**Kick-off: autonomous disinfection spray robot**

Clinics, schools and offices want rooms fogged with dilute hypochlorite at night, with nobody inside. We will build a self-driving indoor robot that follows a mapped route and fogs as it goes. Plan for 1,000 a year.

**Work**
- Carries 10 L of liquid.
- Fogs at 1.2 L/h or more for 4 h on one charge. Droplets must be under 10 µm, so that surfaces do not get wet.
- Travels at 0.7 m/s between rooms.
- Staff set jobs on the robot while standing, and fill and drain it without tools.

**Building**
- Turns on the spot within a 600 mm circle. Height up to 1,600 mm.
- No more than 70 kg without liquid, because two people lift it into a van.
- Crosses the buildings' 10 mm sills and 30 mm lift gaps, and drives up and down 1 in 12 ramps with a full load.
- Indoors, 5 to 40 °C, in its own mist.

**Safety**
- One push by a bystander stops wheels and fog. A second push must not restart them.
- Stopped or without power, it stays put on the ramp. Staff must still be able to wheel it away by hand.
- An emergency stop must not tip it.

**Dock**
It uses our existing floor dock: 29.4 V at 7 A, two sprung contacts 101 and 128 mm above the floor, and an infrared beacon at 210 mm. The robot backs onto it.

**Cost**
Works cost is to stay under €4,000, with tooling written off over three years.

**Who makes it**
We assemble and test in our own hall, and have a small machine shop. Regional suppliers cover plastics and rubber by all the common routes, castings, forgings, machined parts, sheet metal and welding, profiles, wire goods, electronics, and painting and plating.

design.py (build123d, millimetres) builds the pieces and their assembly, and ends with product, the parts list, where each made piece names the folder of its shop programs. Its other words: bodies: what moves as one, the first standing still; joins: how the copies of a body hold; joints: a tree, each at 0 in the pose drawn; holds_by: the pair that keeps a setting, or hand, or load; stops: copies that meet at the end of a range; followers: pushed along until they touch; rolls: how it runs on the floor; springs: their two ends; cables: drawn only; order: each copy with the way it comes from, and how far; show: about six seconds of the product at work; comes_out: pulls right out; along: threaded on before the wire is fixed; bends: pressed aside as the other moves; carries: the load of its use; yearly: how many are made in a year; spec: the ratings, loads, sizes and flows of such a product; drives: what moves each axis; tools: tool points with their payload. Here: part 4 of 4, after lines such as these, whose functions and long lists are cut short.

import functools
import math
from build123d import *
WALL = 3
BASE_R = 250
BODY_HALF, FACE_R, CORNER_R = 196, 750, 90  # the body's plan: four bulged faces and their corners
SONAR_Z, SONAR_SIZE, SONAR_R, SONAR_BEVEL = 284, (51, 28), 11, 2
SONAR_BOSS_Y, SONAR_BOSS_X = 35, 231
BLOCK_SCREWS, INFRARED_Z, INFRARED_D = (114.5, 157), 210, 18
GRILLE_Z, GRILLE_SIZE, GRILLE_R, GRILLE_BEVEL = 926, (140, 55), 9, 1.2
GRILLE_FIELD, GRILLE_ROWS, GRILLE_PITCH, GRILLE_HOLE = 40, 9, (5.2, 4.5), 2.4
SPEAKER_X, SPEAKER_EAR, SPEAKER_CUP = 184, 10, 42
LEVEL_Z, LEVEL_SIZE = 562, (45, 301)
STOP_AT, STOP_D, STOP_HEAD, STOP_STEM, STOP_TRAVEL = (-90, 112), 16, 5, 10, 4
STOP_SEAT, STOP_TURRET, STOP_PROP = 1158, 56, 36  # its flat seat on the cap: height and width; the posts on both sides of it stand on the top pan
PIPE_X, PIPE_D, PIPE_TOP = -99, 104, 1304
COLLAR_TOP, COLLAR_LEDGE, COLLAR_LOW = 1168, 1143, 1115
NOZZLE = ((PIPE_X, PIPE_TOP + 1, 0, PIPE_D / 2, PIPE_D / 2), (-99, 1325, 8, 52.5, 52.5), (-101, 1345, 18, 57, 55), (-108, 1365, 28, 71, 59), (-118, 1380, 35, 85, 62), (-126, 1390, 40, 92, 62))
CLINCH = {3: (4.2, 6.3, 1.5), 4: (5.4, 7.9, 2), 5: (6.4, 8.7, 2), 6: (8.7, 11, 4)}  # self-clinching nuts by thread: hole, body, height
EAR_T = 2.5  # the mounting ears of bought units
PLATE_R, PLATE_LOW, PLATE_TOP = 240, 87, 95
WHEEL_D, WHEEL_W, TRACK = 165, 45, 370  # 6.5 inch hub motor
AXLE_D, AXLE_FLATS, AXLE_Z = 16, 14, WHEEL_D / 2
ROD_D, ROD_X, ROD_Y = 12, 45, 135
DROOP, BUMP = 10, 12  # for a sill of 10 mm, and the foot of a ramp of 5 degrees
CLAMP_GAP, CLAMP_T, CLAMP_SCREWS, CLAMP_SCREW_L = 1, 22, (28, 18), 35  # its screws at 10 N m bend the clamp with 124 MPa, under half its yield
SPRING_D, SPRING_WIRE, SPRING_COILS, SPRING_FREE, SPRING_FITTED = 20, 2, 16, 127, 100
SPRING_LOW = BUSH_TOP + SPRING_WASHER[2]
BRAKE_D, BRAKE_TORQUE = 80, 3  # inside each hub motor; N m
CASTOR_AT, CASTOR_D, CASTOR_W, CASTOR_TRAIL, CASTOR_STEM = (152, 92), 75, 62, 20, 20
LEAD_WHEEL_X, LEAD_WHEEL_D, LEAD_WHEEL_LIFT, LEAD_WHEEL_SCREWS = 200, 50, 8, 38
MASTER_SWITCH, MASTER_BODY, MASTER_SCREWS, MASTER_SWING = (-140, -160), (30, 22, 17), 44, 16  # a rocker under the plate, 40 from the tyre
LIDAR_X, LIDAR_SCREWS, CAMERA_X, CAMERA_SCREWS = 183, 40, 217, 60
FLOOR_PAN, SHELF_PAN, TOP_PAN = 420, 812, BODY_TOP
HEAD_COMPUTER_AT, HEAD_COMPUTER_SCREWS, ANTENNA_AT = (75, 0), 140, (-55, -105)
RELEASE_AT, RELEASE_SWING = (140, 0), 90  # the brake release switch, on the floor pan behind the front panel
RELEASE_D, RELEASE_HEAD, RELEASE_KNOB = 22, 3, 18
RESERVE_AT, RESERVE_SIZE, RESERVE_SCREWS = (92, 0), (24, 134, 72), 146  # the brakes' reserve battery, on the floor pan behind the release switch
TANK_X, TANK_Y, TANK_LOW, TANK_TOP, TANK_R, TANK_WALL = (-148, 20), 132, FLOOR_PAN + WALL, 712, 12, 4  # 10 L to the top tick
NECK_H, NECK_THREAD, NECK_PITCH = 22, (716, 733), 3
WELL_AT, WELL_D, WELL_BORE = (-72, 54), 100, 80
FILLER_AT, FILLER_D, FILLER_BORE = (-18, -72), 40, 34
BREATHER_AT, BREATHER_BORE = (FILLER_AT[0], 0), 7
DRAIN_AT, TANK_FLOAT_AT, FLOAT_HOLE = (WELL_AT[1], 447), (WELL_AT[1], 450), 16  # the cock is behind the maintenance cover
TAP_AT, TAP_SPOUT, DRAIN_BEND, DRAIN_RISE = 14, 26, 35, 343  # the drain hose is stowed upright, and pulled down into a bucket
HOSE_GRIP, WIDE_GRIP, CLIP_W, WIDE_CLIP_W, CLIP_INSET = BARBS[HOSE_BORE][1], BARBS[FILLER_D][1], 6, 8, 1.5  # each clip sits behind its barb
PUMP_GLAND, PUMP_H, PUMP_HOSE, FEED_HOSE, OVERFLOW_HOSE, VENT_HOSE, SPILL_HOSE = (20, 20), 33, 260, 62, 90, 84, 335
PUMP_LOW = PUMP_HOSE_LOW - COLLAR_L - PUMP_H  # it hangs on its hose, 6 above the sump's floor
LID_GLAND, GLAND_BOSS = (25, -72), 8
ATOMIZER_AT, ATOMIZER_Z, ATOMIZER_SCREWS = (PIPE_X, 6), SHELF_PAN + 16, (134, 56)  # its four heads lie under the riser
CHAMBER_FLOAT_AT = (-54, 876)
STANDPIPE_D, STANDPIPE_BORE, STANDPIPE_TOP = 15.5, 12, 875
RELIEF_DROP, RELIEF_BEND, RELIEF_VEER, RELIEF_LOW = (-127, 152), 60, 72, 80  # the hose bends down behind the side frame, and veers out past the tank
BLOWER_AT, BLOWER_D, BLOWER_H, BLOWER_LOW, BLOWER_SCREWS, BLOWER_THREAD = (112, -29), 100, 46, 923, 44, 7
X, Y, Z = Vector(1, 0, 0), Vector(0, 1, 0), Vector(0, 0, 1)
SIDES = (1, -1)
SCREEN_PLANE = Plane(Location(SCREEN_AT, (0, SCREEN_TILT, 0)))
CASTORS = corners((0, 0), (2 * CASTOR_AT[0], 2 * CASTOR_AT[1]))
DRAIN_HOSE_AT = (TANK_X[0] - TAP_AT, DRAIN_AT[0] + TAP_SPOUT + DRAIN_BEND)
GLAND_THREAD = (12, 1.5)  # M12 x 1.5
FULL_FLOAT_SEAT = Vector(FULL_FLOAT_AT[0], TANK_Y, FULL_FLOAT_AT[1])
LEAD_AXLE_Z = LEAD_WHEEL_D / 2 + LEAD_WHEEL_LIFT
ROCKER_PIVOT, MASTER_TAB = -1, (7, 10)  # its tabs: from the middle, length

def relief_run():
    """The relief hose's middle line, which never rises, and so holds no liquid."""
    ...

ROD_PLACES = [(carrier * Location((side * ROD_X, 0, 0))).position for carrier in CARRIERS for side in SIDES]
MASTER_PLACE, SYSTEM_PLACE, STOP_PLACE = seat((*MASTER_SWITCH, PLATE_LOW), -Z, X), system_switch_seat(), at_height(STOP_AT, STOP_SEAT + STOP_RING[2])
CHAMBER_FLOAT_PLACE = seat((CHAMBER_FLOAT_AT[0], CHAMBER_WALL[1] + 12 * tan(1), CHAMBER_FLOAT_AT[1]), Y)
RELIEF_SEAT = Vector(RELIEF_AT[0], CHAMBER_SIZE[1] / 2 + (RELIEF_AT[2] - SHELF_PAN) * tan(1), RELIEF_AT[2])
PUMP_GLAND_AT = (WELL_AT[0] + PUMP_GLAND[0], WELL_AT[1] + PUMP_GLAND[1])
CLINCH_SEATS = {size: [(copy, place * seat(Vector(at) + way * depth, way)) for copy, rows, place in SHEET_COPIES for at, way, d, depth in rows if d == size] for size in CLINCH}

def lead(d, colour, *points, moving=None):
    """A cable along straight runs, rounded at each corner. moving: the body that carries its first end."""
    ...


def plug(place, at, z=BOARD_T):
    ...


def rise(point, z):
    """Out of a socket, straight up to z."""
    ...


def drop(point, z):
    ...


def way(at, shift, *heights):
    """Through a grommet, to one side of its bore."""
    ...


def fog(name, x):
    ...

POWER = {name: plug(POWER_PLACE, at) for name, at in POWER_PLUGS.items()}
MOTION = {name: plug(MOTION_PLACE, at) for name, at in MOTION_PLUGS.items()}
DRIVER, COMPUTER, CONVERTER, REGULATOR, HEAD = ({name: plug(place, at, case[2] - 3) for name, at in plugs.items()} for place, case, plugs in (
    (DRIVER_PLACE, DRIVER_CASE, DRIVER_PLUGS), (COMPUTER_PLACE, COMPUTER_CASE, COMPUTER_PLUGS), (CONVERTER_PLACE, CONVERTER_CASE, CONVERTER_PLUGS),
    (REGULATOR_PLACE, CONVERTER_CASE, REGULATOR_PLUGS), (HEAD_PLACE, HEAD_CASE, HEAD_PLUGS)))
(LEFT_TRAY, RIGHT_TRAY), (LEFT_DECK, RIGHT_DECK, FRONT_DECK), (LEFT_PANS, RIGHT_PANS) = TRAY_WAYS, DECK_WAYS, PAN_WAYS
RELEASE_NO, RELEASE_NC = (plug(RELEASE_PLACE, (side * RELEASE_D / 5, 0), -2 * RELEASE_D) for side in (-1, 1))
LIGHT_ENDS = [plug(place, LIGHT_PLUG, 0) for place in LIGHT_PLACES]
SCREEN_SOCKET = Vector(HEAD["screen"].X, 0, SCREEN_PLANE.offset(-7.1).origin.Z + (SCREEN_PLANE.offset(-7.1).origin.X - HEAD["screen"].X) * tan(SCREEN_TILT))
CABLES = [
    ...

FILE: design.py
    lead(3, "grey", *rise(MOTION["infrared"], 332), *way(LEFT_DECK, (8, 4), 332, 282), (-222, 0, 282), (-222, 0, INFRARED_Z), (4.9 - BASE_R, 0, INFRARED_Z)),
    lead(4, "grey", *rise(MOTION["sonar"], 346), *way(FRONT_DECK, (7, 0), 346, SONAR_Z), (200, 0, SONAR_Z), (SONAR_BOSS_X - EAR_T, 0, SONAR_Z)),
    lead(3, "grey", *rise(MOTION["system switch"], 336), *way(FRONT_DECK, (0, -7), 336, 280), (110, -150, 296), *drop(plug(SYSTEM_PLACE, (0, 0), -24), 296)),
    lead(4, "black", (LIDAR_X - 25, 14, 203), (135, 14, 203), (78, 62, 203), (78, 80, 252), *drop(COMPUTER["lidar"], 252)),
    lead(4, "black", (CAMERA_X, 42, 196), (CAMERA_X, 66, 196), (74, 102, 196), (74, 102, 250), *drop(COMPUTER["camera"], 250)),
    lead(4, "blue", *rise(COMPUTER["network"], 258), *way(FRONT_DECK, (-3, 6), 258, 356), *way(LEFT_PANS, (-7, 0), 356, 1040), *drop(HEAD["network"], 1040)),
    lead(6, "black", *rise(POWER["fog"], 246), *way(LEFT_DECK, (-3, -6), 246, 378), *drop(REGULATOR["in"], 378)),
    lead(6, "black", *rise(REGULATOR["out"], 378), *way(LEFT_PANS, (2, -7), 378, 620), *fog("supply", 74)),
    lead(4, "yellow", *rise(POWER["stop"], 226), *way(LEFT_DECK, (-7, 3), 262, 366), *way(LEFT_PANS, (0, 8), 366, 1100), *drop(plug(STOP_PLACE, (0, 0), -2 * STOP_D), 1100)),
    lead(3, "yellow", *rise(POWER["interlock"], 222), *way(FRONT_DECK, (-9, 1), 288, 328), *drop(RELEASE_NC, 328)),
    lead(3, "red", *rise(POWER["release"], 288), *way(FRONT_DECK, (-6, -9), 288, 324), *drop(RELEASE_NO, 324)),
    lead(3, "red", *rise(POWER["brakes"], 294), *drop(DRIVER["release"], 294)),
    lead(3, "red", (RESERVE_AT[0], -RESERVE_SIZE[1] / 2, 470), (RESERVE_AT[0], RIGHT_PANS[1] + 8, 470), *way(RIGHT_PANS, (5, 8), 470, 384), *drop(POWER["reserve"], 384)),  # straight down through the right deck grommet
    lead(4, "grey", *rise(MOTION["fog"], 362), *way(LEFT_PANS, (8, 2), 362, 645), *fog("link", 74)),
    lead(4, "white", *rise(MOTION["left light"], 346), *way(LEFT_PANS, (0, 1), 346, 862), (55, 140, 862), (55, 178, 862), (LIGHT_ENDS[0].X, 178, 862), LIGHT_ENDS[0] - Y * 5.4, LIGHT_ENDS[0] + Z * 6),
    lead(4, "white", *rise(MOTION["right light"], 346), *way(RIGHT_PANS, (0, -8), 346, 862), (55, -140, 862), (55, -178, 862), (LIGHT_ENDS[1].X, -178, 862), LIGHT_ENDS[1] + Y * 5.4, LIGHT_ENDS[1] + Z * 6),
    lead(5, "black", (-85, ATOMIZER_AT[1] - 59, ATOMIZER_Z + 16), (-85, -84, ATOMIZER_Z + 16), (-85, -84, 905), (*LID_GLAND, 905), (*LID_GLAND, 1036), *way(RIGHT_PANS, (1, 7), 1036, 760), *fog("atomizer", 90)),
    lead(3, "black", (BLOWER_AT[0], BLOWER_AT[1] - BLOWER_D / 2, 950), (BLOWER_AT[0], -94, 950), *way(RIGHT_PANS, (8, -1), 930, 745), *fog("blower", 79)),
    lead(5, "black", (WELL_AT[0] + 9, WELL_AT[1] + 9, PUMP_LOW + PUMP_H), (WELL_AT[0] + 9, WELL_AT[1] + 9, 500), (*PUMP_GLAND_AT, 540), (*PUMP_GLAND_AT, 784), (64, 81, 784), *fog("pump", 64)),
    lead(3, "grey", plug(CHAMBER_FLOAT_PLACE, (0, 0), 14), plug(CHAMBER_FLOAT_PLACE, (0, 0), 28), *way(LEFT_PANS, (7, -4), CHAMBER_FLOAT_AT[1], 730), *fog("chamber float", 74)),
    lead(3, "grey", (TANK_X[1] + 14, *TANK_FLOAT_AT), (66, *TANK_FLOAT_AT), *fog("tank float", 66)),
    lead(3, "grey", FULL_FLOAT_SEAT + Y * 14, FULL_FLOAT_SEAT + Y * 28, FULL_FLOAT_SEAT + Y * 28 + Z * 100, (88, 40, 760), *fog("full float", 88)),
    lead(4, "white", LIGHT_ENDS[2], LIGHT_ENDS[2] + X * 20, *fog("lamp", 52)),
    # The loops in the speakers' and the screen's leads let a shell or the cap be held aside while they are plugged
    lead(3, "black", (SPEAKER_X - 14, GRILLE_FIELD, GRILLE_Z), (145, GRILLE_FIELD, GRILLE_Z), (145, GRILLE_FIELD, 840), (145, 72, 840), (145, 72, 1032), *drop(HEAD["front speaker"], 1032)),
    lead(3, "black", (-175, -GRILLE_FIELD - SPEAKER_CUP / 2, 915), (-175, -85, 915), (-155, -128, 915), (-110, -128, 915), (-110, -128, 840), (-70, -128, 840), (-70, -128, 1050),
         *drop(HEAD["rear speaker"], 1050)),
    lead(3, "black", (*ANTENNA_AT, TOP_PAN - 12), (*ANTENNA_AT, 1058), *drop(HEAD["antenna"], 1058)),
    lead(4, "grey", *rise(HEAD["screen"], 1052), *way(LEFT_PANS, (0, 0), 1052, 1110), (LEFT_PANS[0], -60, 1110), (SCREEN_SOCKET.X, -60, 1110), *drop(SCREEN_SOCKET, 1110)),
]


# ======== The product

def copies(name, *numbers):
    """Names of copies: 1 to n for one number, else those given."""
    return [f"{name}-{k}" for k in (range(1, numbers[0] + 1) if len(numbers) == 1 else numbers)]


def span(name, first, last):
    return [f"{name}-{k}" for k in range(first, last + 1)]


def made(material, finish, *names, **more):
    return {name: {"folder": name.lower().replace(" ", "_"), "material": material, "finish": finish, **more} for name in names}


def standard(code, *names):
    return {name: {"bought": code} for name in names}


def unit(bought, material, finish, grams, *threads, **more):
    return {"bought": bought, "material": material, "finish": finish, "grams": grams, **({"threads": list(threads)} if threads else {}), **more}


def thread(male, d, pitch, low, top, at=(0, 0)):
    return {"male": male, "d": d, "pitch": pitch, "from": [*at, low], "to": [*at, top]}


def switch(name, button, bought, d, pitch, grams):
    return {f"{name} switch": unit(bought, "stainless steel 304", "stainless steel", grams, thread(True, d, pitch, 0, -14)), f"{name} {button}": unit(bought, "stainless steel 304", "stainless steel", grams / 8),
            f"{name} nut": unit(bought, "brass", "nickel", grams / 8, thread(False, d, pitch, 0, 3))}


def put(names, way=None, travel=25, **more):
    step = {"put": [names] if isinstance(names, str) else names, **more}
    return step if way is None else {**step, "from": list(way), "travel": travel}


def group(name, *steps):
    return {"group": name, "steps": list(steps)}


CLINCH_NUTS = [(f"Clinch nut M{size}-{k}", sheet, place.z_axis.direction) for size, places in CLINCH_SEATS.items() for k, (sheet, place) in enumerate(places, 1)]


def with_nuts(sheet):
    """A sheet, and its clinch nuts from each side that they are pressed in from."""
    sides = {}
    for name, home, way in CLINCH_NUTS:
        if home == sheet:
            sides.setdefault(tuple(round(v) for v in way), []).append(name)
    return [put(sheet), *[put(names, way, 12) for way, names in sides.items()]]


def wheel_unit(k, out):
    return group(f"wheel unit {k}", put(f"Wheel carrier-{k}"), put(span("Bush", 2 * k - 1, 2 * k), Z, 60), put(span("Bush circlip", 2 * k - 1, 2 * k), Z), put(span("Bush circlip", 2 * k + 3, 2 * k + 4), -Z),
                 put([f"Hub stator-{k}", f"Hub brake-{k}", *span("Hub bearing", 2 * k - 1, 2 * k), f"Hub rotor-{k}", f"Brake disc-{k}", f"Tyre-{k}"], out, 70), put(f"Axle clamp-{k}", -Z, 80),
                 put(span("Clamp screw", 4 * k - 3, 4 * k), -Z, 80))


def side_unit(k, out):
    return [group(f"strip {k}", put(f"Side strip-{k}"), put(f"Light diffuser-{k}", -out, 30), put(f"Light board-{k}", -out, 30), put(span("Light screw", 2 * k - 1, 2 * k), -out)),
            group(f"side {k}", put(f"Side frame-{k}"), put(f"@strip {k}", out, 40), put(span("Strip screw", 3 * k - 2, 3 * k), -out))]


def shell_unit(k, out):
    return [group(f"grille {k}", put(f"Speaker grille-{k}"), put(f"Speaker-{k}", -out), put(span("Speaker screw", 2 * k - 1, 2 * k), -out)),
            group(f"shell {k}", put(f"Body shell-{k}"), put(f"@grille {k}", out, 90)), put(f"@shell {k}", out, 300), put(span("Shell screw", 6 * k - 5, 6 * k), out, 80),
            group(f"blank {k}", put(f"Upper blank-{k}"), put(span("Magnet", 6 * k - 1, 6 * k), -out)), put(f"@blank {k}", out, 80)]


HUB_MOTOR = f"brushless hub servo motor 6.5 inch, 24 V 150 W, 5 N m, with spring-applied brake {BRAKE_TORQUE} N m, Hall sensors, 1024-line encoder and solid tyre"
MASTER = "flanged rocker switch 30 x 22, 24 V 30 A, with tabs 6.3"
EMERGENCY = "emergency stop switch 16 mm, red mushroom button 40 mm, latching, reset by turning, 2 NC with positive opening, 5 A, with yellow ring"
CASTOR = "twin-wheel castor 75 without hood, offset 20, M10 x 20, 75 kg"
LEAD_CASTOR = "fixed castor, polyurethane 50 x 18, 79 high"
FLOAT = "side-mounted float switch, PP, with EPDM compression seal for a 16 mm hole"
COCK = "angle drain cock, HDPE, with weld flange and a spout for 10 mm hose"
WHITE, BLACK_COAT = "white plastic", "black paint"
MAGNET_HOMES = [*["Front panel-1"] * 4, *["Upper blank-1"] * 2, *["Maintenance cover-1"] * 4, *["Upper blank-2"] * 2, *["Seam cover-1"] * 2, *["Seam cover-2"] * 2]
MAGNET_STEEL = [*[f"{pan_name} pan-1" for pan_name in ("Floor", "Shelf", "Top") for side in SIDES] * 2, *[f"Side bracket-{k}" for k in (1, 2) for side in SIDES]]
HOSE_ENDS = {"Pump": ("Pump", "Tank head"), "Feed": ("Tank head", "Fog chamber"), "Overflow": ("Filler neck", "Fog chamber"), "Vent": ("Vent neck", "Fog chamber"), "Drain": ("Drain cock",),
             "Spill": ("Drip tray",), "Relief": ("Relief elbow",)}
NAMED_SIDES = ((1, "left", 1), (2, "right", -1))
WHEEL_RPM = 93

product = {
    "name": "Autonomous disinfection spray robot",
    "yearly": 1000,
    "pieces": {
        **made("ABS", WHITE, "Front skirt", "Rear skirt", "Seam cover", "Body shell", "Front panel", "Maintenance cover", "Upper blank", "Speaker grille", "Side strip", "Front cap", "Rear cap",
               "Spray pipe", "Left nozzle half", "Right nozzle half", "Fog riser"),
        **made("PC V0", WHITE, "Charging block"),
        **made("PC", "#c04cf0 plastic", "Light diffuser"),
        **made("acrylic", "clear", "Level window"),
        **made("mild steel S235", BLACK_COAT, "Base plate", "Electronics tray", "Deck", "Side bracket", "Battery strap", "Charge bracket", "Side frame", "Floor pan", "Shelf pan", "Top pan",
               "Bulkhead", "Tank clamp", "Blower bracket"),
        **made("aluminium 6061-T6", "aluminium", "Deck post", "Tray post", "Buffer post", "Wheel carrier", "Axle clamp"),
        **made("hardened shaft steel", "ground steel", "Guide rod"),
        **made("spring steel", "zinc steel", "Spring"),
        **made("brass C360", "nickel", "Charging contact"),
        **made("HDPE", "#dfe6ea plastic", "Tank"),
        **made("PVC", "grey plastic", "Tank head"),
        **made("PP", "light grey plastic", "Fog chamber", "Chamber lid", "Drip tray", "Baffle"),
        **made("foam", "black rubber", "Lid gasket"),  # closed-cell EPDM
        **made("FR4", "green plastic", "Power board", "Motion board", "Fog board", "Light board"),
        # The machine screws are bought with a nylon locking patch, which their codes leave out
        **standard("ISO7380 M3x6", "Sensor screw", "Board screw"),
        **standard("ISO7380 M3x8", "Contact screw", "Block screw", "Skirt screw"),
        **standard("ISO7380 M3x10", "Terminal screw"),
        **standard("ISO7380 M4x8", "Master screw", "Unit screw", "Tank clamp screw", "Blower screw", "Tab screw", "Shell screw"),
        **standard("ISO7380 M5x8", "Pan screw", "Bulkhead screw"),
        **standard("ISO7380 M5x10", "Fork screw", "Strap screw", "Upper bracket screw"),
        **standard("ISO7380 M5x12", "Lower bracket screw"),
        **standard("ISO7380 M6x10", "Foot screw"),
        **standard("ISO7380 M6x16", "Tray screw", "Deck screw", "Rod screw"),
        **standard("ISO7380 M6x20", "Plate screw"),
        **standard(f"ISO4762 M6x{CLAMP_SCREW_L}", "Clamp screw"),
        **standard("TAPPING 2.9x9.5", "Light screw", "Sonar screw", "Speaker screw"),
        **standard("TAPPING 4.2x13", "Strip screw", "Chamber screw"),
        "Atomizer screw": {"bought": "TAPPING 4.2x13", "material": "stainless steel 316", "finish": "stainless steel"},
        **standard("TAPPING 4.2x16", "Lid screw"),
        **standard("TAPPING 5.5x16", "Cap screw"),
        **standard("ISO7040 M10", "Castor nut"),
        **standard("ISO7089 M12", "Seat washer"),
        **{f"Clinch nut M{d}": {"bought": f"CLINCH M{d}"} for d in CLINCH},
        **standard("STANDOFF M3x10", "Standoff"),
        **standard("MAGNET 10x3", "Magnet"),
        "Pipe seal": {"bought": "ORING 101x2", "material": "rubber EPDM"},
        "Gland": unit("cable gland M12 x 1.5, cable 3.5 to 7 mm, PP, IP68", "PP", "grey plastic", 5, thread(True, *GLAND_THREAD, 0, -8)),
        "Grommet": unit("rubber grommet for a 35 mm hole, 35 x 28, 2 mm panel", "rubber", "black rubber", 5, flexible=True),
        "Deck grommet": unit("rubber grommet for a 35 mm hole, 35 x 28, 3 mm panel", "rubber", "black rubber", 6, flexible=True),
        "Hose grommet": unit("rubber grommet for a 32 mm hole and a 25 mm hose, 3 mm panel", "rubber EPDM", "black rubber", 5, flexible=True),
        "Rod washer": unit("heavy washer DIN7349 M6, 17 x 3, zinc steel", "zinc steel", "zinc steel", 4.6),
        "Rod circlip": unit("shaft circlip DIN 471 12 x 1, groove 11.5 x 1.1", "spring steel", "blackened steel", 0.5, flexible=True),
        "Bush circlip": unit("shaft circlip DIN 471 21 x 1.2, groove 20 x 1.3", "spring steel", "blackened steel", 1.4, flexible=True),
        "Contact sleeve": unit("round spacer M3 x 3, bore 3.2, outside 5, brass", "brass", "nickel", 0.3),
        "Ring terminal": unit("insulated crimp lug with a 3.2 mm eye, for 2.5 mm2, 27 A", "copper, tinned", "tin", 0.7),
        "Lock washer": unit("spring lock washer M3, DIN 127 B, 3.1 x 6.2 x 0.8", "spring steel", "zinc steel", 0.12),
        "Air sleeve": unit("EPDM pipe grommet for a 50 mm hole and a 42 mm pipe, 3 mm wall", "rubber EPDM", "black rubber", 12, flexible=True),
        "Castor stem": unit(CASTOR, "zinc steel", "zinc steel", 35, thread(True, 10, 1.5, 0, CASTOR_STEM)),
        "Castor body": unit(CASTOR, "PA6", "black plastic", 60),
        "Castor wheel": unit(CASTOR, "PA6", "black plastic", 60),
        "Directional fork": unit(LEAD_CASTOR, "zinc steel", "zinc steel", 90),
        "Directional wheel": unit(LEAD_CASTOR, "TPU", "black rubber", 35),
        "Hub stator": unit(HUB_MOTOR, "steel", "steel", 1350),
        "Hub bearing": unit(HUB_MOTOR, "bearing steel", "ground steel", 30),
        "Hub rotor": unit(HUB_MOTOR, "aluminium A380", BLACK_COAT, 1050),
        "Tyre": unit(HUB_MOTOR, "rubber", "black rubber", 390),
        "Hub brake": unit(HUB_MOTOR, "steel", "blackened steel", 420),
        "Brake disc": unit(HUB_MOTOR, "steel", "steel", 40),
        "Bush": unit("linear ball bush 12 x 21 x 57, long, 657 N", "bearing steel", "ground steel", 80),
        "Buffer": unit("cellular rubber buffer 20 x 22, one stud M6 x 10", "rubber NR", "black rubber", 10, thread(True, 6, 1, 0, -10)),
        "Stop washer": unit("rubber washer 22 x 11.5 x 3", "rubber NBR", "black rubber", 1),
        "Battery pad": unit("self-adhesive foam strip 130 x 20 x 3", "foam", "black rubber", 1),
        "Tank pad": unit("self-adhesive foam pad 30 x 26 x 5", "foam", "black rubber", 0.5),
        "Battery": unit("lithium-ion battery 25.9 V 25 Ah, 648 Wh, 7S5P, with protection board, thermistor and 30 A fuse", "ABS", "blue plastic", 4500),
        "Reserve battery": unit("lithium-ion battery 25.9 V 2 Ah, 7S, in a case with two ears, with protection board and 2 A fuse", "ABS", "blue plastic", 400),
        "Wheel driver": unit("two-channel hub servo driver 24 V, 2 x 15 A, CAN, with two brake outputs and a 24 V input for forced brake release", "aluminium", "black paint", 420),
        "Navigation computer": unit("fanless navigation computer 12 V 15 W", "aluminium", "aluminium", 750),
        "Converter": unit("DC-DC converter 24 V to 12 V 5 A, potted", "aluminium", "aluminium", 260),
        "Fog regulator": unit("DC-DC converter 18 to 36 V in, 24 V 5 A out, potted", "aluminium", "aluminium", 280),
        "Interface computer": unit("ARM interface computer 12 V 6 W, 2 GB, 8 GB, 4G, Wi-Fi, with audio amplifier", "aluminium", "aluminium", 240),
        "Touchscreen": unit("touchscreen 10.1 inch, 1280 x 800, with black cover glass on a frame of 0.5 mm acrylic foam tape", "glass", "black plastic", 430),
        "Antenna": unit("puck antenna 4G and Wi-Fi, M12 stud", "ABS", "black plastic", 35, thread(True, 12, 1, 0, -12)),
        "Antenna nut": unit("panel nut M12 x 1", "brass", "nickel", 4, thread(False, 12, 1, 0, 4)),
        "Lidar": unit("single-line lidar 270 degrees, 10 m, 12 V 2 W", "PC", "black plastic", 130, *[thread(False, 3, 0.5, 0, 6, (0, side * LIDAR_SCREWS / 2)) for side in SIDES]),
        "Depth camera": unit("time-of-flight depth camera, USB 5 V 2 W", "PC", "black plastic", 55, *[thread(False, 3, 0.5, 0, 6, (0, side * CAMERA_SCREWS / 2)) for side in SIDES]),
        "Ultrasonic sensor": unit("ultrasonic ranging sensor 12 V, RS485, 0.25 to 2.5 m", "ABS", "dark grey plastic", 30),
        "Infrared sensor": unit("infrared docking receiver, 18 mm, flanged, 3.3 V", "PC", "black plastic", 4),
        "Speaker": unit("enclosed twin loudspeaker 122 x 42, 8 ohm 5 W", "ABS", "black plastic", 85),
        "Master switch": unit(MASTER, "PA6", "black plastic", 16),
        "Master button": unit(MASTER, "PA6", "black plastic", 3),
        **switch("System", "button", "sealed metal push switch 12 mm, momentary, 2 A", 12, 0.75, 6),
        "Stop switch": unit(EMERGENCY, "PA6", "black plastic", 20, thread(True, STOP_D, 1, 0, -14)),
        "Stop button": unit(EMERGENCY, "PA6", "red plastic", 12),
        "Stop ring": unit(EMERGENCY, "ABS", "yellow plastic", 2),
        "Stop nut": unit(EMERGENCY, "PA6", "black plastic", 1, thread(False, STOP_D, 1, 0, 3)),
        **switch("Release", "handle", "sealed metal selector switch 22 mm, two stay-put positions, 1 NO + 1 NC, 5 A", RELEASE_D, 1, 40),
        "Atomizer": unit("ultrasonic atomizer, 4 glass-faced heads, 1.7 MHz, 24 V 72 W, 1.5 L/h, IP67, with dry-run probe", "stainless steel 316", "stainless steel", 750),
        "Pump": unit("submersible centrifugal pump 24 V 3 W, magnet drive, 1.5 m head, PP", "PP", "black plastic", 90),
        "Blower": unit("waterproof centrifugal blower 24 V 9 W, 45 m3/h", "PBT-GF30", "black plastic", 200, *[thread(False, 4, 0.7, 0, BLOWER_THREAD, (side * BLOWER_SCREWS / 2, 0)) for side in SIDES]),
        "Float switch": unit(FLOAT, "PP", "white plastic", 13),
        "Float seal": unit(FLOAT, "rubber EPDM", "black rubber", 2),
        "Well neck": unit("spin-weld tank neck 100 mm, HDPE", "HDPE", "#dfe6ea plastic", 65, thread(True, WELL_D, NECK_PITCH, NECK_THREAD[0] - TANK_TOP, NECK_THREAD[1] - TANK_TOP)),
        "Filler neck": unit("spin-weld hose spigot 40 mm, HDPE", "HDPE", "#dfe6ea plastic", 10),
        "Vent neck": unit("spin-weld hose spigot 10 mm, HDPE", "HDPE", "#dfe6ea plastic", 2),
        "Relief grommet": unit("EPDM pipe grommet for a 25 mm hole and a 19 mm barb, 3 mm wall", "rubber EPDM", "black rubber", 2, flexible=True),
        "Relief elbow": unit("barbed hose elbow 19 mm, PP", "PP", "black plastic", 16),
        "Relief hose": unit(f"braided silicone hose 19 x 25, {round(relief_run().length)} long", "silicone", "white rubber", 205),
        "Relief clip": unit("spring band hose clip 25 mm", "stainless spring steel 301", "stainless steel", 3.5, flexible=True),
        "Lock ring": unit("open lock ring for a tank neck 100 mm, PP", "PP", "blue plastic", 36, thread(False, WELL_D, NECK_PITCH, 0, 17)),
        "Drain cock": unit(COCK, "HDPE", "white plastic", 12),
        "Drain plug": unit(COCK, "PP", "red plastic", 4),
        "Head gasket": unit("flat gasket 92 x 80 x 2, EPDM", "rubber EPDM", "black rubber", 4),
        "Overflow hose": unit("silicone hose 40 x 46, 90 long", "silicone", "white rubber", 43),

        **{f"{name} hose": unit(f"silicone hose 10 x 13, {length} long", "silicone", "white rubber", round(length / 16))
           for name, length in (("Pump", PUMP_HOSE), ("Feed", FEED_HOSE), ("Vent", VENT_HOSE), ("Spill", SPILL_HOSE), ("Drain", round(HOSE_GRIP + math.pi / 2 * DRAIN_BEND + DRAIN_RISE)))},
        "Pump clip": unit("snap-grip hose clip 13 mm, PP", "PP", "white plastic", 0.5, flexible=True),
        "Overflow clip": unit("spring band hose clip 46 mm", "stainless spring steel 301", "stainless steel", 7, flexible=True),
        "Hose clip": unit("spring band hose clip 13 mm", "stainless spring steel 301", "stainless steel", 1, flexible=True),
    },
    "bodies": {
        "chassis": ["Base plate-1"],
        **{f"{side} carrier": [f"Wheel carrier-{k}", f"Axle clamp-{k}", f"Hub stator-{k}", f"Hub brake-{k}", *span("Clamp screw", 4 * k - 3, 4 * k), *span("Bush circlip", 2 * k + 3, 2 * k + 4),
                               *[copy for name in ("Hub bearing", "Bush", "Bush circlip", "Seat washer") for copy in span(name, 2 * k - 1, 2 * k)]] for k, side, _ in NAMED_SIDES},
        **{f"{side} wheel": [f"Hub rotor-{k}", f"Brake disc-{k}", f"Tyre-{k}"] for k, side, _ in NAMED_SIDES},
        **{f"castor {k}": [f"Castor body-{k}"] for k in range(1, 5)},
        **{f"castor wheel {k}": [f"Castor wheel-{k}"] for k in range(1, 9)},
        "directional wheel": ["Directional wheel-1"],
        "stop button": ["Stop button-1"],
        "master button": ["Master button-1"],
        "system button": ["System button-1"],
        "release handle": ["Release handle-1"],
        "front panel": ["Front panel-1", *span("Magnet", 1, 4)],
        "maintenance cover": ["Maintenance cover-1", "Level window-1", *span("Magnet", 7, 10)],
        "spray pipe": ["Spray pipe-1", "Left nozzle half-1", "Right nozzle half-1", "Pipe seal-3"],
        "drain plug": ["Drain plug-1"],
    },
    "joins": [
        *[[f"Stop washer-{k}", f"Guide rod-{k}", "press"] for k in range(1, 5)],
        *[[f"Battery pad-{k}", home, "glue"] for k, home in enumerate([*copies("Battery strap", 2), "Charge bracket-1"], 1)],
        ["Tank pad-1", "Tank clamp-1", "glue"],
        ["Baffle-1", "Chamber lid-1", "rests"],
        *[[f"Magnet-{k}", home, "glue"] for k, home in enumerate(MAGNET_HOMES, 1)],
        *[[f"Magnet-{k}", steel, "magnet"] for k, (home, steel) in enumerate(zip(MAGNET_HOMES, MAGNET_STEEL), 1) if home.startswith(("Upper", "Seam"))],
        *[[f"Standoff-{k}", sheet, "press"] for k, sheet in enumerate(["Electronics tray-1"] * 4 + ["Deck-1"] * 4 + ["Bulkhead-1"] * 6, 1)],
        *[[name, sheet, "press"] for name, sheet, way in CLINCH_NUTS],  # nuts and standoffs are clinched, before the powder coat
        *[[f"Speaker grille-{k}", f"Body shell-{k}", "glue"] for k in (1, 2)],
        *[[f"Light diffuser-{k}", f"Side strip-{k}", "glue"] for k in (1, 2)],
        ["Level window-1", "Maintenance cover-1", "glue"],
        ["Touchscreen-1", "Front cap-1", "glue"],  # by its foam tape
        ["Infrared sensor-1", "Charging block-1", "glue"],
        ["Left nozzle half-1", "Right nozzle half-1", "glue"],  # solvent cement
        *[[f"{side} nozzle half-1", "Spray pipe-1", "glue"] for side in ("Left", "Right")],
        ["Pipe seal-3", "Spray pipe-1", "press"],
        *[[f"{name}-1", "Tank-1", "weld"] for name in ("Drain cock", "Well neck", "Filler neck", "Vent neck")],  # the necks by spinning, the cock by hot plate
        *[[f"Float seal-{k}", "Tank-1", "press"] for k in (1, 3)],  # the float switch's nut swells each seal in its hole
        ["Float seal-2", "Fog chamber-1", "press"],
        ["Relief elbow-1", "Relief grommet-1", "press"],
        ["Relief hose-1", "Hose grommet-1", "press"],  # it carries the hose's weight
        *[[f"{name} hose-1", f"{spigot}-1", "press"] for name, spigots in HOSE_ENDS.items() for spigot in spigots],  # the hoses are drawn without their swell over the barbs
        *[[f"{kind} clip-{k}", f"{kind} hose-1", "clamp"] for kind in ("Pump", "Overflow") for k in (1, 2)],
        *[[f"Hose clip-{k}", f"{name} hose-1", "clamp"] for k, name in enumerate(("Feed", "Feed", "Drain", "Spill", "Vent", "Vent"), 1)],
        ["Relief clip-1", "Relief hose-1", "clamp"],
    ],
    "joints": [
        *[{"name": f"{side} suspension", "type": "slide", "on": "chassis", "moves": f"{side} carrier", "at": [0, s * ROD_Y, AXLE_Z], "axis": [0, 0, 1], "range": [-DROOP, BUMP], "holds_by": "load"}
          for _, side, s in NAMED_SIDES],
        *[{"name": f"{side} wheel", "type": "hinge", "on": f"{side} carrier", "moves": f"{side} wheel", "at": [0, s * TRACK / 2, AXLE_Z], "axis": [0, 1, 0]} for _, side, s in NAMED_SIDES],
        *[{"name": f"castor {k} swivel", "type": "hinge", "on": "chassis", "moves": f"castor {k}", "at": [*at, PLATE_LOW], "axis": [0, 0, 1]} for k, at in enumerate(CASTORS, 1)],
        *[{"name": f"castor wheel {n}", "type": "hinge", "on": f"castor {k}", "moves": f"castor wheel {n}", "at": [at[0] - CASTOR_TRAIL, at[1], CASTOR_D / 2], "axis": [0, 1, 0]}
          for k, at in enumerate(CASTORS, 1) for n in (2 * k - 1, 2 * k)],
        {"name": "directional wheel", "type": "hinge", "on": "chassis", "moves": "directional wheel", "at": [LEAD_WHEEL_X, 0, LEAD_AXLE_Z], "axis": [0, 1, 0]},
        {"name": "stop", "type": "slide", "on": "chassis", "moves": "stop button", "at": [*STOP_AT, STOP_SEAT], "axis": [0, 0, -1], "range": [0, STOP_TRAVEL], "holds_by": ["Stop button-1", "Stop switch-1"]},
        {"name": "master switch", "type": "hinge", "on": "chassis", "moves": "master button", "at": plug(MASTER_PLACE, (0, 0), ROCKER_PIVOT), "axis": [0, -1, 0], "range": [0, MASTER_SWING],
         "holds_by": ["Master button-1", "Master switch-1"]},
        {"name": "system switch", "type": "slide", "on": "chassis", "moves": "system button", "at": SYSTEM_PLACE.position, "axis": -SYSTEM_PLACE.z_axis.direction, "range": [0, 1.5],
         "holds_by": ["System button-1", "System switch-1"]},
        {"name": "brake release", "type": "hinge", "on": "chassis", "moves": "release handle", "at": [*RELEASE_AT, FLOOR_PAN], "axis": [0, 0, -1], "range": [0, RELEASE_SWING],
         "holds_by": ["Release handle-1", "Release switch-1"]},
        # Each panel is held by four magnets, and their bosses carry its weight; holds_by names one of them
        {"name": "front panel", "type": "slide", "on": "chassis", "moves": "front panel", "at": [BODY_HALF, 0, LEVEL_Z], "axis": [1, 0, 0], "range": [0, 90], "comes_out": True, "holds_by": ["Magnet-3", "Shelf pan-1"]},
        {"name": "maintenance cover", "type": "slide", "on": "chassis", "moves": "maintenance cover", "at": [-BODY_HALF, 0, LEVEL_Z], "axis": [-1, 0, 0], "range": [0, 90], "comes_out": True,
         "holds_by": ["Magnet-9", "Shelf pan-1"]},
        {"name": "spray pipe", "type": "slide", "on": "chassis", "moves": "spray pipe", "at": [PIPE_X, 0, COLLAR_TOP], "axis": [0, 0, 1], "range": [0, 60], "comes_out": True,
         "holds_by": ["Pipe seal-3", "Rear cap-1"]},  # a push fit; it is pulled off to fill the tank
        {"name": "drain", "type": "hinge", "on": "chassis", "moves": "drain plug", "at": [TANK_X[0] - TAP_AT, *DRAIN_AT], "axis": [-1, 0, 0], "range": [0, 90], "holds_by": ["Drain plug-1", "Drain cock-1"]},
    ],
    "stops": [
        *[{"joint": f"{side} suspension", "at": -DROOP, "between": [f"Bush-{2 * k - 1}", f"Stop washer-{2 * k - 1}"]} for k, side, _ in NAMED_SIDES],
        *[{"joint": f"{side} suspension", "at": BUMP, "between": [f"Wheel carrier-{k}", f"Buffer-{k}"]} for k, side, _ in NAMED_SIDES],
    ],
    "followers": [],
    "bends": [[f"Buffer-{k}", f"Wheel carrier-{k}"] for k in (1, 2)],
    "springs": [{"copy": f"Spring-{k}", "from": ["left carrier" if p.Y > 0 else "right carrier", [p.X, p.Y, SPRING_LOW]], "to": ["chassis", [p.X, p.Y, SPRING_LOW + SPRING_FITTED]]}
                for k, p in enumerate(ROD_PLACES, 1)],
    "drives": [{"joint": f"{side} wheel", "by": [f"Hub stator-{k}", f"Hub rotor-{k}"], "rated": 5, "peak": 12, "speed": WHEEL_RPM * 6, "brake": True} for k, side, _ in NAMED_SIDES],
    "rolls": {"along": [1, 0, 0], "wheels": [*[[f"{side} wheel", f"Tyre-{k}"] for k, side, _ in NAMED_SIDES], *[[f"castor wheel {k}", f"Castor wheel-{k}"] for k in range(1, 9)]]},
    "tools": [{"on": "Tank-1", "at": [sum(TANK_X) / 2, 0, LEVEL_Z], "payload_kg": 10}],
    "carries": [{"on": ["Tank-1"], "newtons": 100}],
    "cables": CABLES,
    "order": [
        put("Base plate-1"),
        put([*copies("Deck post", 3), *copies("Tray post", 4), *copies("Guide rod", 4)], Z),
        put(copies("Plate screw", 7), -Z, 20),
        *[put([f"Castor stem-{k}", f"Castor body-{k}", *span("Castor wheel", 2 * k - 1, 2 * k)], -Z, 30) for k in range(1, 5)],
        put(copies("Castor nut", 4), Z),
        put(["Directional fork-1", "Directional wheel-1"], -Z, 90),
        put(copies("Fork screw", 2), -Z, 100),
        put(["Master switch-1", "Master button-1"], -Z, 140),
        put(copies("Master screw", 2), -Z, 100),
        put(copies("Stop washer", 4), Z, 220),
        *[step for k, out in ((1, Y), (2, -Y)) for step in (wheel_unit(k, out), put(f"@wheel unit {k}", Z, 310))],
        put(copies("Rod washer", 4), -Z, 100),
        put(copies("Rod screw", 4), -Z, 100),  # tightened now that the carriers have placed the rods
        put(span("Seat washer", 1, 4), Z, 140),
        put(copies("Spring", 4), Z, 140),
        put(span("Seat washer", 5, 8), Z, 40),
        put(copies("Rod circlip", 4), Z, 40),
        *[step for k in (1, 2) for step in (group(f"strap {k}", put(f"Battery strap-{k}"), put(f"Battery pad-{k}", -Z, 90)), put(f"@strap {k}", Z, 220))],
        put(span("Strap screw", 1, 4), Z, 220),
        put("Battery-1", -X, 340),
        group("charge bracket", *with_nuts("Charge bracket-1"), put("Battery pad-3", X)),
        put("@charge bracket", -X, 130),
        put(span("Strap screw", 5, 6), Z, 220),
        group("charging block", put("Charging block-1"), put(copies("Charging contact", 2), -X), put([*copies("Contact screw", 2), *copies("Contact sleeve", 2), "Infrared sensor-1"], X),
              *[put(copies(name, 2), X) for name in ("Ring terminal", "Lock washer", "Terminal screw")]),
        put("@charging block", -X, 30),
        put(copies("Block screw", 2), -X, 40),
        group("tray", *with_nuts("Electronics tray-1"), put(span("Standoff", 1, 4), -Z), put(["Lidar-1", "Depth camera-1", "Wheel driver-1", "Navigation computer-1", *span("Grommet", 1, 2)], Z),
              put(copies("Sensor screw", 4), -Z, 40), put([*span("Unit screw", 1, 8), "Power board-1"], Z, 80), put(span("Board screw", 1, 4), Z, 80)),
        put("@tray", Z, 160),
        put(copies("Tray screw", 4), Z, 160),
        *[step for k in (1, 2) for step in (group(f"bracket {k}", *with_nuts(f"Side bracket-{k}")), put(f"@bracket {k}", Z, 220))],
        put(copies("Lower bracket screw", 4), -Z, 20),
        group("deck", *with_nuts("Deck-1"), put(span("Standoff", 5, 8), -Z), put(["Converter-1", "Fog regulator-1", *copies("Deck grommet", 3), "Hose grommet-1"], Z),
              put([*span("Unit screw", 9, 12), "Motion board-1"], Z, 40), put(span("Board screw", 5, 8), Z, 40), put(copies("Buffer post", 2), -Z), put(span("Deck screw", 8, 9), Z, 40), put(copies("Buffer", 2), -Z)),
        put("@deck", Z, 150),
        put([*copies("Deck screw", 7), *copies("Upper bracket screw", 4)], Z, 50),
        *side_unit(1, Y),
        put("@side 1", Z, 40),
        put(span("Foot screw", 1, 4), Z, 20),
        group("floor", *with_nuts("Floor pan-1"), put([*span("Grommet", 3, 4), "Drip tray-1"], Z), put(["Release switch-1", "Release handle-1"], Z, 50), put("Release nut-1", -Z, 50),
              put("Reserve battery-1", Z, 50), put(span("Unit screw", 15, 16), Z, 100)),
        group("spill hose", put("Spill hose-1"), put("Hose clip-4", Z)),
        put("@spill hose", Z, 250),
        put("@floor", path=[[0, 0, 18], [0, -400, 0]]),
        put(span("Pan screw", 1, 2), Y, 90),
        group("pump", put("Tank head-1"), put("Gland-1", Z, 40), put("Pump hose-1", -Z), put(copies("Pump clip", 2), -Z, 280), put("Pump-1", -Z), put("Head gasket-1", -Z, 310)),
        group("drain hose", put("Drain hose-1"), put("Hose clip-3", -Y)),
        group("tank", put("Tank-1"), put(["Well neck-1", "Filler neck-1", "Vent neck-1"], Z), put(["Drain cock-1", "Drain plug-1"], -X), put("@drain hose", Y, 40),
              put(["Float switch-1", "Float seal-1"], X, 70), put(["Float switch-3", "Float seal-3"], Y, 70), put("@pump", Z, 310), put("Lock ring-1", Z, 130),
              put(["Overflow hose-1", "Feed hose-1", "Vent hose-1"], Z, 120), put([*copies("Overflow clip", 2), *copies("Hose clip", 1, 2, 5, 6)], Z, 120)),
        put("@tank", path=[[0, 0, 25], [0, -400, 0]]),
        group("bulkhead", *with_nuts("Bulkhead-1"), put(span("Standoff", 9, 14), -X), put(["Fog board-1", "Light board-3"], X, 40), put(span("Board screw", 9, 14), X, 40)),
        put("@bulkhead", -Y, 400),
        put(span("Bulkhead screw", 1, 2), Y, 90),
        group("tank clamp", *with_nuts("Tank clamp-1"), put("Tank pad-1", X)),
        put("@tank clamp", -X, 220),
        put(copies("Tank clamp screw", 2), X, 260),
        group("blower", put("Blower bracket-1"), put("Blower-1", Z), put(span("Blower screw", 1, 2), -Z, 140)),
        group("shelf", *with_nuts("Shelf pan-1"), put([*span("Grommet", 5, 6), "Fog chamber-1"], Z, 40), put(copies("Chamber screw", 4), -Z, 40), put("Atomizer-1", Z, 180),
              put(copies("Atomizer screw", 4), Z, 180), put(["Float switch-2", "Float seal-2", "Relief grommet-1"], Y, 130), put("Relief elbow-1", Y, 130),
              put("Air sleeve-1", X, 140), put("@blower", X, 140), put(span("Blower screw", 3, 4), Z, 190)),
        put("@shelf", path=[[0, 0, 45], [0, -400, 0]]),
        put(span("Pan screw", 3, 4), Y, 90),
        group("relief hose", put("Relief hose-1"), put("Relief clip-1", X)),
        put("@relief hose", in_place="threaded"),  # down through the base, then onto the elbow
        put("Lid gasket-1", Z, 220),
        group("lid", put("Chamber lid-1"), put("Gland-2", Z, 40)),
        put("@lid", Z, 170),
        put(copies("Lid screw", 8), Z, 120),
        group("riser", put("Fog riser-1"), put("Pipe seal-1", -Z), put("Pipe seal-2", Z)),
        put("@riser", Z, 110),
        *side_unit(2, -Y),
        put("@side 2", path=[[0, 0, 4], [0, -110, 0]]),
        put(span("Foot screw", 5, 8), Z, 20),
        put([*span("Pan screw", 7, 10), *span("Bulkhead screw", 3, 4)], -Y, 90),
        group("front cap", put("Front cap-1"), put("Touchscreen-1", SCREEN_PLANE.z_dir, 60)),
        group("rear cap", put("Rear cap-1"), put("Stop ring-1", Z, 50), put(["Stop switch-1", "Stop button-1"], Z, 50), put("Stop nut-1", -Z, 50)),
        group("head", *with_nuts("Top pan-1"), put(["Antenna-1", "Grommet-7"], Z, 40), put(["Interface computer-1", "Antenna nut-1"], -Z, 50),
              put(span("Unit screw", 13, 14), -Z, 50), put("@rear cap", Z, 70), put("@front cap", Z, 100), put(copies("Cap screw", 8), -Z, 50)),
        put("@head", Z, 100),
        put(span("Pan screw", 5, 6), Y, 90),
        put(span("Pan screw", 11, 12), -Y, 90),
        group("front skirt", put("Front skirt-1"), put("Ultrasonic sensor-1", -X, 260), put(copies("Sonar screw", 2), -X, 260), put(["System switch-1", "System button-1"], path=[[0, 0, -28], [60, -80, 0]]),
              put("System nut-1", Z, 30)),
        put("@front skirt", X, 290),
        put("Skirt screw-1", X, 30),
        *shell_unit(1, X),
        *shell_unit(2, -X),
        put("Rear skirt-1", -X, 270),
        put(span("Skirt screw", 2, 3), -X, 30),
        *[step for k, out in ((1, Y), (2, -Y)) for step in (put(span("Tab screw", 4 * k - 3, 4 * k), out), group(f"seam cover {k}", put(f"Seam cover-{k}"), put(span("Magnet", 2 * k + 11, 2 * k + 12), -out)),
                                                            put(f"@seam cover {k}", out))],
        group("front panel", put("Front panel-1"), put(span("Magnet", 1, 4), -X, 70)),
        put("@front panel", X, 140),
        group("cover", put("Maintenance cover-1"), put([*span("Magnet", 7, 10), "Level window-1"], X, 80)),
        put("@cover", -X, 140),
        put("Baffle-1", Z, 230),
        group("nozzle", put("Left nozzle half-1"), put("Right nozzle half-1", -Y)),
        group("pipe", put("Spray pipe-1"), put("@nozzle", Z), put("Pipe seal-3", -Z)),
        put("@pipe", Z, 50),
    ],
    "show": [
        {"light": True, "seconds": 0.5},
        {"move": {"roll": 700}, "seconds": 2},
        {"move": {"left suspension": BUMP, "right suspension": BUMP}, "seconds": 0.4},
        {"move": {"left suspension": 0, "right suspension": 0}, "seconds": 0.4},
        {"move": {"roll": 1200}, "seconds": 1.5},
        {"move": {"stop": STOP_TRAVEL}, "seconds": 0.4},
        {"move": {"maintenance cover": 90, "spray pipe": 60}, "seconds": 0.8},
    ],
    "spec": {
        "size": [2 * BASE_R, 2 * BASE_R, 1430], "grams": 59500, "volts": 24, "watts": 125, "run_hours": 4,
        "flows": [{"of": "air", "bar": 0.002, "in": [*BLOWER_AT, BLOWER_LOW + BLOWER_H - 4], "out": [NOZZLE[-2][0], 0, NOZZLE[-2][1]], "bore": 25},
                  {"of": "water", "bar": 0.01, "in": [PIPE_X, 0, COLLAR_LOW], "out": [*FILLER_AT, TANK_TOP - 20], "bore": 20},  # filling
                  {"of": "air", "bar": 0.005, "in": [*BREATHER_AT, TANK_TOP - 10], "out": [*BREATHER_AT, STANDPIPE_TOP - 5], "bore": 6},  # the tank's vent
                  {"of": "water", "bar": 0.005, "in": RELIEF_SEAT - Y * 8, "out": [*RELIEF_DROP, RELIEF_LOW + 5], "bore": 14},  # relief
                  {"of": "water", "bar": 0.05, "in": [*WELL_AT, PUMP_LOW + 6], "out": [*WELL_AT, SHELF_PAN + WALL + 5], "bore": 5},  # from the pump to the bath
                  # draining; above the liquid the tank stays open to the air
                  {"of": "water", "bar": 0.03, "in": [TANK_X[0] + 10, *DRAIN_AT], "out": [*DRAIN_HOSE_AT, DRAIN_AT[1] + DRAIN_BEND + DRAIN_RISE - 8], "open": {"drain": 90}, "shut": {"drain": 0}, "bore": 6}],
    },
}
